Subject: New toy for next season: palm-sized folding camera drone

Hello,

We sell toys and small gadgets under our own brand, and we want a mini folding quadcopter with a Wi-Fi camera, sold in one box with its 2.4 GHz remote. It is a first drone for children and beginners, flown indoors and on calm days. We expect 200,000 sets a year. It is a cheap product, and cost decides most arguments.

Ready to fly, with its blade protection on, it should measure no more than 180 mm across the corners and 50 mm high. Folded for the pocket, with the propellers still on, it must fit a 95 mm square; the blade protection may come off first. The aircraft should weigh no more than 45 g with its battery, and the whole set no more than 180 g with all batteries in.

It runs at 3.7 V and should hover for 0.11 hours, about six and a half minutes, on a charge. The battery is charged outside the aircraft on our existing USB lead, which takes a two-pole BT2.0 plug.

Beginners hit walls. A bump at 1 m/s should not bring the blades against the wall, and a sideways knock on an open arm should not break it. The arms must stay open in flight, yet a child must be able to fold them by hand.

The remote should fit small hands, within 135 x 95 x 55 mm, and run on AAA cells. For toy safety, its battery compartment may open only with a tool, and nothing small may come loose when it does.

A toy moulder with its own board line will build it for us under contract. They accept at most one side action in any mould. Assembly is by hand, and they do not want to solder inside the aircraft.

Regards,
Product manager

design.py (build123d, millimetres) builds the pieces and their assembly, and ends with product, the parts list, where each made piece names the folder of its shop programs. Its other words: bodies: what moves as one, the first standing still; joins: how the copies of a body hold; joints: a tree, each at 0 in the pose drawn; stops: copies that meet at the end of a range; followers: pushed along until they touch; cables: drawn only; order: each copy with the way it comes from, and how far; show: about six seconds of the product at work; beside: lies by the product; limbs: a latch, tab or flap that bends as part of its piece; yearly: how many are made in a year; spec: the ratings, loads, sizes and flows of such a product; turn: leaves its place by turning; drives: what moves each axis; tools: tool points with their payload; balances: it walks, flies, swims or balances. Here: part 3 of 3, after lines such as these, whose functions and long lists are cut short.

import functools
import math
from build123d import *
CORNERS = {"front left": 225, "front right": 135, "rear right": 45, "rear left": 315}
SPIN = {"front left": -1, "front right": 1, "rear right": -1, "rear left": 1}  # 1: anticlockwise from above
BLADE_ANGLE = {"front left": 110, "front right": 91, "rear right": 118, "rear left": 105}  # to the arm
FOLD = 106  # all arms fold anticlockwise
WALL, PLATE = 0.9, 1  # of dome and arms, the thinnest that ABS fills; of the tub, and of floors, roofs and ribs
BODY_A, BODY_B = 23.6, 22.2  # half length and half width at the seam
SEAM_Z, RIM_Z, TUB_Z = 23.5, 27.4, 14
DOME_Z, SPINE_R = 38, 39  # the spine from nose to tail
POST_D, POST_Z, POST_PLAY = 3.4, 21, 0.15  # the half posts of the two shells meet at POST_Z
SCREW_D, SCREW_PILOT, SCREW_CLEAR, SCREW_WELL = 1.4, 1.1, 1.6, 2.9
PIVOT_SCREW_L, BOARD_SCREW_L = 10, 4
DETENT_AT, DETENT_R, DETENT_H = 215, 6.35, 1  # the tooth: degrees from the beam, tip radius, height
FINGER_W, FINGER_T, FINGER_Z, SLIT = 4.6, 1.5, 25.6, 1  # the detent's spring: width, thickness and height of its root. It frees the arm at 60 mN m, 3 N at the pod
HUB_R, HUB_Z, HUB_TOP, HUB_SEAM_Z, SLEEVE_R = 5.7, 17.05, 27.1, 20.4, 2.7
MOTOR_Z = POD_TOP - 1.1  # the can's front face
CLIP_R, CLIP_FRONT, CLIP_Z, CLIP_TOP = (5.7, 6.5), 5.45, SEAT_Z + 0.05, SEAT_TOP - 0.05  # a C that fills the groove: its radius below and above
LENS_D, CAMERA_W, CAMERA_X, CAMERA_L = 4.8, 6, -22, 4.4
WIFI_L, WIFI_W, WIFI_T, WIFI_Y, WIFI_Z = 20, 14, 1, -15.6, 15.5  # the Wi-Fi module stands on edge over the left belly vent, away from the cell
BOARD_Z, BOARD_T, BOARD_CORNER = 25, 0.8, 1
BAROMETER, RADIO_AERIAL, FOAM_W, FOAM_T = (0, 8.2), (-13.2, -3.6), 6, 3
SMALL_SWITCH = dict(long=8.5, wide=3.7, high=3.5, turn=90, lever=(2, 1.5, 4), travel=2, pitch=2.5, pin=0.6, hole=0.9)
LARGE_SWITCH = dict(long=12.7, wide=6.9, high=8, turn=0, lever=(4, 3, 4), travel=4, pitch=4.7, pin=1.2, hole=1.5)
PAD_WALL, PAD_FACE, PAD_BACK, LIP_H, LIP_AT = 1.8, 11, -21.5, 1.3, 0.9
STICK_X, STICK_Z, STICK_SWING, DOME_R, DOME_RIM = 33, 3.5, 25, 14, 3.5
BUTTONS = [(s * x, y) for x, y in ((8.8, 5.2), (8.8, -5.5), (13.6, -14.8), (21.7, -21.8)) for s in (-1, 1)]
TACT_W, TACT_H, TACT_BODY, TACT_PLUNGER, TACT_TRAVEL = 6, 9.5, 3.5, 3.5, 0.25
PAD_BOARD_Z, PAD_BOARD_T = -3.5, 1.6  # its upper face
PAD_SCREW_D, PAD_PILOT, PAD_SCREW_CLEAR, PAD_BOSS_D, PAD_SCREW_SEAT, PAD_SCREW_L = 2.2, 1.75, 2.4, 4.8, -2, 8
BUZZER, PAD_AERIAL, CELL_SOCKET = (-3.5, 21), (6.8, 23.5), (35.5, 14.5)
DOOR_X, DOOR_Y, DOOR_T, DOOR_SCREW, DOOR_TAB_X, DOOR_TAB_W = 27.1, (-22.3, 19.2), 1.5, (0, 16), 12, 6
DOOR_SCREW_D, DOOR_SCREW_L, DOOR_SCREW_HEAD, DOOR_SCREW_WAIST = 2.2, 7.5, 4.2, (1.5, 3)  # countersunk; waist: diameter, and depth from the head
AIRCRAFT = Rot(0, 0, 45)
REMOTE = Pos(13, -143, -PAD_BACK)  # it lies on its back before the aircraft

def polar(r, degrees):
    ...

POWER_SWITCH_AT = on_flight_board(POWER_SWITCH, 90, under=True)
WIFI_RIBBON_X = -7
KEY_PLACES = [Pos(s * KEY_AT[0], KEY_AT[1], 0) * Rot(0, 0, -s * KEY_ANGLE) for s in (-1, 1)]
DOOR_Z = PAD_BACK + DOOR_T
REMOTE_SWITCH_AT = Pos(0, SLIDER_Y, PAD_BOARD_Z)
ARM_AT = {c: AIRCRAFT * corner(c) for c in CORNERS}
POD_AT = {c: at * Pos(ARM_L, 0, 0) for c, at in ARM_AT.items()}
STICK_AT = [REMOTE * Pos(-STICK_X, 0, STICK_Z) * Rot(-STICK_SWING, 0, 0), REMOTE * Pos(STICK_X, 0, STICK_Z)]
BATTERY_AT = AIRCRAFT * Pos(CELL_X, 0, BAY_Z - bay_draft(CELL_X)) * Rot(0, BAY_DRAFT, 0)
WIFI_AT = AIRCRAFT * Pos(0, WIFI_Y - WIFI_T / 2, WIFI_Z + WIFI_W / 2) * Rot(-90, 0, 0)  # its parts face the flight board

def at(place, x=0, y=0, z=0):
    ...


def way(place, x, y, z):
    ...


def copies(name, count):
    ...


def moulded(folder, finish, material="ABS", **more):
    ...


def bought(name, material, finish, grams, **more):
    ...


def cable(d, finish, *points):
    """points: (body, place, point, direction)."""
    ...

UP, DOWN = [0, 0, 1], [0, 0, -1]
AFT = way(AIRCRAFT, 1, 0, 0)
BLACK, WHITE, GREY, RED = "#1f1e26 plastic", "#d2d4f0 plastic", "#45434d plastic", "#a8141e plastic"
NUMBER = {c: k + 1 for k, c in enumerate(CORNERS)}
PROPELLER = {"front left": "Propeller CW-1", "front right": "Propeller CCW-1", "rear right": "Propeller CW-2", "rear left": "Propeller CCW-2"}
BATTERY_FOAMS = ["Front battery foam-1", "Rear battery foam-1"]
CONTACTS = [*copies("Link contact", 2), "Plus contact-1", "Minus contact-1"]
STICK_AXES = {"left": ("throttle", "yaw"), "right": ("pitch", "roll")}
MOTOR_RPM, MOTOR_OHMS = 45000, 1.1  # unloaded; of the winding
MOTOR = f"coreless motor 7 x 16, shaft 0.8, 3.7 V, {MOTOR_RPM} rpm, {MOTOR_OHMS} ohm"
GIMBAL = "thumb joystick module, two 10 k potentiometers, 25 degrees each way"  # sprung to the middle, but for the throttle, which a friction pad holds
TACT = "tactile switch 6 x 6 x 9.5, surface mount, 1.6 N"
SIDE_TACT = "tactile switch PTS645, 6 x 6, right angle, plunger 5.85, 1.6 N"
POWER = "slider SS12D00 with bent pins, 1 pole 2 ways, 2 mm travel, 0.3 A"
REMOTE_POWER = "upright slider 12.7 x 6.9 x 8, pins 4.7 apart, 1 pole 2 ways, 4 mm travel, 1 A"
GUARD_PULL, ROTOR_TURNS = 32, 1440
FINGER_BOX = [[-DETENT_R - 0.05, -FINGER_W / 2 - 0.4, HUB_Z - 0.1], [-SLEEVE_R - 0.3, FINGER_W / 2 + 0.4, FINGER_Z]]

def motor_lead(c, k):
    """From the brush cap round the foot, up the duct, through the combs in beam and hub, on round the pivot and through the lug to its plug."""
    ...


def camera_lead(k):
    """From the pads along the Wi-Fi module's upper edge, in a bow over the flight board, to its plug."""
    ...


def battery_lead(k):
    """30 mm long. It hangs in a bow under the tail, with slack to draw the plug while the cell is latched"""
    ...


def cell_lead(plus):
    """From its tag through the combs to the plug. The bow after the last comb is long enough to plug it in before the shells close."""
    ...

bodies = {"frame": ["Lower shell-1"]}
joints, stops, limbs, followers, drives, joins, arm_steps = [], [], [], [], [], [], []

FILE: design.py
for c, n in NUMBER.items():
    outward = way(ARM_AT[c], 1, 0, 0)
    bodies |= {f"{c} arm": [f"Arm-{n}", f"Foot cover-{n}", f"Motor can-{n}"], f"{c} guard": [f"Guard-{n}"], f"{c} rotor": [f"Motor shaft-{n}", PROPELLER[c]]}
    joints += [
        {"name": f"{c} fold", "type": "hinge", "on": "frame", "moves": f"{c} arm", "at": at(ARM_AT[c], z=POST_Z), "axis": UP, "range": [0, FOLD], "holds_by": [f"Arm-{n}", "Lower shell-1"],
         "after": {**{f"{g} guard": GUARD_PULL for g in CORNERS}, **{f"{r} rotor": -BLADE_ANGLE[r] for r in CORNERS}}},
        {"name": f"{c} rotor", "type": "hinge", "on": f"{c} arm", "moves": f"{c} rotor", "at": at(POD_AT[c], z=MOTOR_Z), "axis": UP},
        {"name": f"{c} guard", "type": "slide", "on": f"{c} arm", "moves": f"{c} guard", "at": at(POD_AT[c], z=(CLIP_Z + CLIP_TOP) / 2), "axis": outward, "range": [0, GUARD_PULL], "comes_out": True,
         "holds_by": [f"Guard-{n}", f"Foot cover-{n}"]}]
    stops += [{"joint": f"{c} fold", "at": end, "between": [f"Arm-{n}", "Lower shell-1"]} for end in (0, FOLD)]
    limbs.append({"name": f"{c} detent", "of": f"Arm-{n}", "box": FINGER_BOX,
                  "at": at(ARM_AT[c], *polar(HUB_R - WALL / 2, DETENT_AT), FINGER_Z), "axis": way(ARM_AT[c], *polar(1, DETENT_AT + 90), 0), "range": [0, 4.5]})
    followers.append({"joint": f"{c} detent", "between": [f"{c} detent", "Lower shell-1"], "toward": -1})
    drives.append({"joint": f"{c} rotor", "by": [f"Motor can-{n}", f"Motor shaft-{n}"], "rated": 0.0009, "peak": 0.0024, "speed": MOTOR_RPM * 6})  # full throttle; stalled; unloaded
    joins += [[f"Motor can-{n}", f"Arm-{n}", "press"], [f"Foot cover-{n}", f"Arm-{n}", "snap"], [PROPELLER[c], f"Motor shaft-{n}", "press"],
              [f"Motor socket-{n}", "Flight board-1", "solder"], [f"Motor plug-{n}", f"Motor socket-{n}", "press"]]  # all plugs hold by a friction lock and pull out by hand
    arm_steps += [{"group": f"{c} arm", "steps": [{"put": [f"Arm-{n}"]}, {"put": [f"Motor can-{n}", f"Motor shaft-{n}"], "from": DOWN, "travel": 30}, {"put": [f"Foot cover-{n}"], "from": DOWN, "travel": 15}]},
                  {"put": [f"@{c} arm"], "from": UP, "travel": 20}]

bodies |= {"power lever": ["Power switch lever-1"], "slider": ["Remote switch lever-1", "Slider-1"]}
joints += [
    {"name": "power", "type": "slide", "on": "frame", "moves": "power lever", "at": at(AIRCRAFT * POWER_SWITCH_AT, z=SMALL_SWITCH["wide"] / 2), "axis": way(AIRCRAFT * POWER_SWITCH_AT, 1, 0, 0),
     "range": [0, SMALL_SWITCH["travel"]], "holds_by": ["Power switch lever-1", "Power switch-1"]},
    {"name": "remote power", "type": "slide", "on": "frame", "moves": "slider", "at": at(REMOTE * REMOTE_SWITCH_AT, z=LARGE_SWITCH["high"]), "axis": [1, 0, 0],
     "range": [0, LARGE_SWITCH["travel"]], "holds_by": ["Remote switch lever-1", "Remote switch-1"]}]
for n, side in enumerate(STICK_AXES, 1):
    (first, second), pushed = STICK_AXES[side], STICK_SWING * (side == "left")
    bodies |= {f"{side} yoke": [f"Gimbal yoke-{n}"], f"{side} stick": [f"Gimbal lever-{n}", f"Stick dome-{n}", f"Thumb cap-{n}"], f"{side} key": [f"Side tact plunger-{n}", f"Shoulder key-{n}"]}
    joints += [
        {"name": first, "type": "hinge", "on": "frame", "moves": f"{side} yoke", "at": at(STICK_AT[n - 1]), "axis": [-1, 0, 0], "range": [-STICK_SWING - pushed, STICK_SWING - pushed],
         "holds_by": [f"Gimbal yoke-{n}", f"Gimbal-{n}"]},
        {"name": second, "type": "hinge", "on": f"{side} yoke", "moves": f"{side} stick", "at": at(STICK_AT[n - 1]), "axis": way(STICK_AT[n - 1], 0, 1, 0), "range": [-STICK_SWING, STICK_SWING],
         "holds_by": [f"Gimbal lever-{n}", f"Gimbal yoke-{n}"]},
        {"name": f"{side} key", "type": "slide", "on": "frame", "moves": f"{side} key", "at": at(REMOTE * KEY_PLACES[n - 1]), "axis": way(KEY_PLACES[n - 1], 0, -1, 0), "range": [0, TACT_TRAVEL],
         "holds_by": [f"Side tact plunger-{n}", f"Side tact switch-{n}"]}]
    joins += [[f"Stick dome-{n}", f"Gimbal lever-{n}", "press"], [f"Thumb cap-{n}", f"Stick dome-{n}", "press"], [f"Gimbal-{n}", "Remote board-1", "solder"], [f"Side tact switch-{n}", "Remote board-1", "solder"]]
for n, spot in enumerate(BUTTONS, 1):
    bodies[f"button {n}"] = [f"Tact plunger-{n}", f"Button-{n}"]
    joints.append({"name": f"button {n}", "type": "slide", "on": "frame", "moves": f"button {n}", "at": at(REMOTE, *spot, PAD_FACE), "axis": DOWN, "range": [0, TACT_TRAVEL],
                   "holds_by": [f"Tact plunger-{n}", f"Tact switch-{n}"]})
    joins.append([f"Tact switch-{n}", "Remote board-1", "solder"])


def rotors(turns, aligned=False):
    return {f"{c} rotor": SPIN[c] * turns - aligned * BLADE_ANGLE[c] for c in CORNERS}


product = {
    "name": "Mini folding quadcopter with Wi-Fi camera and remote",
    "yearly": 200000,
    "pieces": {
        "Lower shell": moulded("lower_shell", BLACK),
        "Upper shell": moulded("upper_shell", BLACK),
        "Arm": moulded("arm", BLACK),
        "Foot cover": moulded("foot_cover", BLACK),
        "Guard": moulded("guard", BLACK, flexible=True),
        "Propeller CW": moulded("propeller_cw", BLACK, "PP"),
        "Propeller CCW": moulded("propeller_ccw", BLACK, "PP"),
        "Flight board": {"folder": "flight_board", "material": "FR4", "finish": "green"},
        "Barometer foam": {"folder": "barometer_foam", "material": "foam", "finish": "black foam"},
        "Camera tape": {"folder": "camera_tape", "material": "foam", "finish": "white foam"},
        "Front battery foam": {"folder": "front_battery_foam", "material": "foam", "finish": "black foam"},
        "Rear battery foam": {"folder": "rear_battery_foam", "material": "foam", "finish": "black foam"},
        "Motor can": bought(MOTOR, "steel, nickel plated", "nickel", 2.45),
        "Motor shaft": bought(MOTOR, "stainless steel", "steel", 0.11),
        "Pivot screw": {"bought": f"TAPPING {SCREW_D}x{PIVOT_SCREW_L}"},
        "Board screw": {"bought": f"TAPPING {SCREW_D}x{BOARD_SCREW_L}"},
        "Motor socket": bought("board socket Pico-EZmate 1.2 mm, 2 poles, top entry, 3 A", "PA6", "black plastic", 0.03),
        "Motor plug": bought("keyed plug Pico-EZmate 1.2 mm, 2 poles, 3 A on AWG 28", "PA6", "black plastic", 0.03),
        "Camera socket": bought("board socket Pico-EZmate 1.2 mm, 3 poles, top entry", "PA6", "black plastic", 0.04),
        "Camera plug": bought("keyed plug Pico-EZmate 1.2 mm, 3 poles", "PA6", "black plastic", 0.04),
        "Battery socket": bought("board socket BT2.0, 2 round pins of 1 mm, side entry, 9 A", "PA6", "white plastic", 0.2),
        "Battery plug": bought("keyed plug BT2.0, 2 poles, 9 A", "PA6", "white plastic", 0.2),
        "Power switch": bought(POWER, "zinc steel", "zinc steel", 0.24),
        "Power switch lever": bought(POWER, "pom", "black plastic", 0.04),
        "Wi-Fi module": bought("Wi-Fi video module 2.4 GHz, 3.7 V 0.25 A", "FR4", "red", 0.9),
        "Camera head": bought("camera 0.3 MP on a ribbon, with lens", "PC", "chrome", 0.3),
        "Flight battery": bought("lithium polymer pouch cell 3.7 V, 350 mAh, 30C, in a PET sleeve, with protection board: 6.5 A trip, over- and undervoltage", "foil pouch, lithium polymer", "silver foil", 10),
        "Remote front shell": moulded("front_shell", WHITE),
        "Remote rear shell": moulded("rear_shell", WHITE),
        "Battery door": moulded("battery_door", WHITE),
        "Stick dome": moulded("stick_dome", GREY),
        "Thumb cap": moulded("thumb_cap", GREY),
        "Button": moulded("button", GREY),
        "Slider": moulded("slider", GREY),
        "Shoulder key": moulded("shoulder_key", RED),
        "Aerial trim": moulded("aerial_trim", RED),
        "Remote board": {"folder": "remote_board", "material": "FR4", "finish": "green"},
        "Remote screw": {"bought": f"TAPPING {PAD_SCREW_D}x{PAD_SCREW_L}"},
        "Door screw": bought("captive countersunk screw for plastics 2.2 x 7.5, waisted, cross recess", "steel", "zinc steel", 0.2,
                             threads=[{"male": True, "d": DOOR_SCREW_D, "pitch": -0.99, "from": [0, 0, -DOOR_SCREW_WAIST[1]], "to": [0, 0, -DOOR_SCREW_L]}]),
        "Gimbal": bought(GIMBAL, "steel and acetal", "zinc steel", 3.6),
        "Gimbal yoke": bought(GIMBAL, "pom", "white plastic", 0.3),
        "Gimbal lever": bought(GIMBAL, "pom", "black plastic", 0.2),
        "Tact switch": bought(TACT, "pa6", "black plastic", 0.25),
        "Tact plunger": bought(TACT, "pom", "black plastic", 0.09),
        "Side tact switch": bought(SIDE_TACT, "pa6", "black plastic", 0.4),
        "Side tact plunger": bought(SIDE_TACT, "pom", "black plastic", 0.05),
        "Remote switch": bought(REMOTE_POWER, "zinc steel", "zinc steel", 1.54),
        "Remote switch lever": bought(REMOTE_POWER, "pom", "black plastic", 0.3),
        "Lamp": bought("red LED 3 mm on an 11 mm spacer, 2 V 20 mA", "epoxy", "#7a0c14 plastic", 0.25),
        "Cell socket": bought("board socket JST PH 2 mm, 2 poles, side entry, 2 A", "PA6", "white plastic", 0.15),
        "Cell plug": bought("keyed plug JST PH 2 mm, 2 poles, 2 A", "PA6", "white plastic", 0.1),
        "AAA cell": {"bought": "CELL AAA", "grams": 11.5},
        "Link contact": bought("AAA battery contact, double, with pip and conical spring, free length 8", "spring steel", "nickel", 0.9, flexible=True),
        "Plus contact": bought("AAA battery contact, plus, with solder tag", "spring steel", "nickel", 0.4),
        "Minus contact": bought("AAA battery contact, minus, with solder tag and conical spring, free length 8", "spring steel", "nickel", 0.45, flexible=True),
    },
    "bodies": bodies,
    "joins": joins + [
        *([part, "Flight board-1", "solder"] for part in ("Camera socket-1", "Battery socket-1", "Power switch-1")),
        ["Camera plug-1", "Camera socket-1", "press"], ["Battery plug-1", "Battery socket-1", "press"],
        ["Barometer foam-1", "Flight board-1", "glue"], ["Camera tape-1", "Camera head-1", "glue"], ["Camera tape-1", "Upper shell-1", "glue"], ["Wi-Fi module-1", "Lower shell-1", "press"],
        *([foam, "Lower shell-1", "glue"] for foam in BATTERY_FOAMS), ["Flight battery-1", "Lower shell-1", "snap"],
        ["Cell socket-1", "Remote board-1", "solder"], ["Cell plug-1", "Cell socket-1", "press"], *([part, "Remote rear shell-1", "press"] for part in CONTACTS),
        ["Remote switch-1", "Remote board-1", "solder"], ["Lamp-1", "Remote board-1", "solder"], ["Slider-1", "Remote switch lever-1", "press"]],
    "joints": joints,
    "stops": stops,
    "limbs": limbs,
    "followers": followers,
    "drives": drives,
    "tools": [{"on": "Camera head-1", "at": at(AIRCRAFT, -BODY_A, 0, SEAM_Z), "payload_kg": 0}],  # it carries nothing but its camera
    "balances": True,
    "beside": ["Remote rear shell-1"],

    # Rails of the aircraft:
    #   VBAT 3.7 V, 2.4 A hovering, 5.6 A at full throttle, 9 A for the moment that all rotors stall: flight battery, red and black leads, BT2.0 plug (9 A), socket J5.
    #   The battery's own board trips at 6.5 A, below the cell's 10.5 A; the controller ramps the motors up, so that a start stays under it.
    #   The battery is charged out of the aircraft, on a USB lead that is not drawn.
    #   VSW: VBAT behind the high-side transistor Q5 (35 A), which the power switch opens and shuts; it cuts motors and camera.
    #   +3V0, 60 mA: regulator U5 behind the power switch, for controller U1, gyro and accelerometer U2, radio U3 and barometer U4 and two lamps, all on the flight board.
    #   Motors, 1.3 A each and 3 A stalled: low-side transistors Q1 to Q4 (5 A, 27 milliohm at 3 V on the gate) with diodes, sockets J1 to J4 (3 A), two AWG 28 leads through each arm.
    #   Each motor has a shunt of 20 milliohm: over 2 A for 0.2 s, the controller stops all four until the throttle is closed. A jammed motor has warmed by 2 K by then.
    #   Camera, 0.25 A: VSW, ground and a serial line by socket J6 to the Wi-Fi module; a ribbon from there to the camera head.
    #   The module's air enters by the left belly vent and leaves by the tail vents. After a minute on the ground the controller puts its video to standby.
    #   There are no brakes, encoders or fans.
    # Rails of the remote:
    #   VBAT 4.5 V, 80 mA: three cells in series, two leads, a keyed plug, socket J1, a resettable fuse, a diode against reversed cells, the slide switch. +3V0: regulator U3, for controller, radio, sticks, keys and lamp.
    "cables": [
        *(motor_lead(c, k) for c in CORNERS for k in (0, 1)),
        *(camera_lead(k) for k in range(3)),
        *(battery_lead(k) for k in range(2)),
        cable(0.2, "orange plastic", ("frame", AIRCRAFT, (CAMERA_X + CAMERA_L, 0, SEAM_Z - 1.5), (1, 0, 0)), ("frame", AIRCRAFT, (WIFI_RIBBON_X - 1.5, -6, SEAM_Z - 1.8), (0.3, -1, 0)),
              ("frame", WIFI_AT, (WIFI_RIBBON_X, 0.5, WIFI_T + 1), (0, 0, -1))),  # camera ribbon
        # Both wire aerials of the aircraft, and the remote's, end free.
        cable(0.6, "grey plastic", ("frame", WIFI_AT, (-3.5, 1 - WIFI_W / 2, WIFI_T), (0, -0.5, 1)), ("frame", AIRCRAFT, (-4, -9, DOME_Z - 6.5), (0, 1, 0.2)),
              ("frame", AIRCRAFT, (-4, 12, DOME_Z - 7), (0, 1, -0.2))),  # Wi-Fi aerial
        cable(0.6, "white plastic", ("frame", AIRCRAFT, (*RADIO_AERIAL, BOARD_Z + BOARD_T), UP), ("frame", AIRCRAFT, (RADIO_AERIAL[0] + 6, -2, DOME_Z - 4), (1, 0.2, 0.3)),
              ("frame", AIRCRAFT, (10, 0, DOME_Z - 4), (1, 0, -0.2))),  # radio aerial, a quarter wave
        cell_lead(True),
        cell_lead(False),
        cable(0.8, "white plastic", ("frame", REMOTE, (*PAD_AERIAL, PAD_BOARD_Z), UP), ("frame", REMOTE, (PAD_AERIAL[0] - 5, PAD_AERIAL[1] + 2, PAD_FACE - 4), (-1, 0.1, 0)),
              ("frame", REMOTE, (-10, PAD_AERIAL[1] + 2.5, PAD_FACE - 4), (-1, 0, 0))),  # the remote's aerial
    ],
    "order": [
        {"put": ["Lower shell-1"]},
        {"put": BATTERY_FOAMS, "from": DOWN, "travel": 20},
        {"put": ["Wi-Fi module-1"], "from": UP, "travel": 15},
        {"put": ["Camera head-1"], "from": UP, "travel": 15},
        {"put": ["Camera tape-1"], "from": UP, "travel": 15},
        *arm_steps,
        {"group": "flight board", "steps": [
            {"put": ["Flight board-1"]},
            {"put": [*copies("Motor socket", 4), "Camera socket-1", "Barometer foam-1"], "from": UP, "travel": 10},
            {"put": ["Battery socket-1"], "from": DOWN, "travel": 10},
            {"put": ["Power switch-1", "Power switch lever-1"], "from": DOWN, "travel": 10}]},
        {"put": ["@flight board"], "from": UP, "travel": 20},
        {"put": copies("Board screw", 2), "from": UP, "travel": 15},
        {"put": [*copies("Motor plug", 4), "Camera plug-1"], "from": UP, "travel": 10},
        {"put": ["Upper shell-1"], "from": UP, "travel": 20},
        {"put": copies("Pivot screw", 4), "from": DOWN, "travel": 20},
        {"put": list(PROPELLER.values()), "from": UP, "travel": 12},
        *({"put": [f"Guard-{n}"], "from": way(ARM_AT[c], 1, 0, 0), "travel": 20} for c, n in NUMBER.items()),
        {"put": ["Flight battery-1"], "from": way(BATTERY_AT, 1, 0, 0), "travel": 45},
        {"put": ["Battery plug-1"], "from": AFT, "travel": 15},
        {"group": "remote board", "steps": [
            {"put": ["Remote board-1"]},
            *({"put": [f"Tact switch-{n}", f"Tact plunger-{n}"], "from": UP, "travel": 15} for n in range(1, len(BUTTONS) + 1)),
            *({"put": [f"Side tact switch-{n}", f"Side tact plunger-{n}"], "from": UP, "travel": 15} for n in (1, 2)),
            {"put": ["Remote switch-1", "Remote switch lever-1"], "from": UP, "travel": 15},
            {"put": ["Lamp-1"], "from": UP, "travel": 15},
            {"put": ["Cell socket-1"], "from": DOWN, "travel": 10},
            *({"put": [f"Gimbal-{n}", f"Gimbal yoke-{n}", f"Gimbal lever-{n}"], "from": UP, "travel": 20} for n in (1, 2)),
            *({"put": [f"Stick dome-{n}"], "from": way(STICK_AT[n - 1], *UP), "travel": 20} for n in (1, 2))]},
        {"group": "remote back", "steps": [  # the plug's two leads are soldered to the tags and pressed into the combs while this shell lies open
            {"put": ["Remote rear shell-1"]},
            {"put": CONTACTS, "from": DOWN, "travel": 20}]},
        {"group": "remote", "steps": [
            {"put": ["Remote front shell-1"]},
            {"put": [*copies("Button", len(BUTTONS)), *copies("Shoulder key", 2), "Aerial trim-1"], "from": DOWN, "travel": 20},
            {"put": ["@remote board"], "path": [[0, 0, -3], [0, -1.5, 0], [0, 0, -35]]},
            {"put": copies("Remote screw", 8)[4:], "from": DOWN, "travel": 15},
            {"put": ["Cell plug-1"], "path": [[0, -5.5, 0], [0, 0, -20]]},
            {"put": ["@remote back"], "from": DOWN, "travel": 20},
            {"put": copies("Remote screw", 4), "from": DOWN, "travel": 30},
            *({"put": [f"Thumb cap-{n}"], "from": way(STICK_AT[n - 1], *UP), "travel": 10} for n in (1, 2)),
            {"put": ["Slider-1"], "from": UP, "travel": 12},
            {"put": copies("AAA cell", 3), "from": DOWN, "travel": 15},
            {"put": ["Battery door-1"], "turn": {"at": at(REMOTE, 0, DOOR_Y[0], DOOR_Z), "axis": [1, 0, 0], "angle": -10}, "path": [[0, 2.5, -0.45], [0, 0, -15]]},
            {"put": ["Door screw-1"], "from": DOWN, "travel": 12}]},
        {"put": ["@remote"], "from": UP, "travel": 50},
    ],
    "show": [
        {"move": {"power": SMALL_SWITCH["travel"], "remote power": LARGE_SWITCH["travel"], "throttle": -2 * STICK_SWING}, "seconds": 0.5},
        {"move": {**rotors(ROTOR_TURNS), "throttle": 0, "pitch": 20, "yaw": -8, "button 1": TACT_TRAVEL}, "seconds": 1.3, "steady": True},
        {"move": {**rotors(2 * ROTOR_TURNS, aligned=True), "throttle": -2 * STICK_SWING, "yaw": 0, "pitch": 0, "roll": 20, "button 1": 0}, "seconds": 1.3, "steady": True},
        {"move": {**{f"{c} guard": GUARD_PULL for c in CORNERS}, "roll": 0}, "seconds": 0.6},
        {"move": {f"{c} fold": FOLD for c in CORNERS}, "seconds": 1.1},
        {"move": {f"{c} fold": 0 for c in CORNERS}, "seconds": 1},
        {"move": {f"{c} guard": 0 for c in CORNERS}, "seconds": 0.6},
    ],
    "spec": {"grams": 42.5 + 124, "volts": 3.7, "run_hours": 0.11},
}
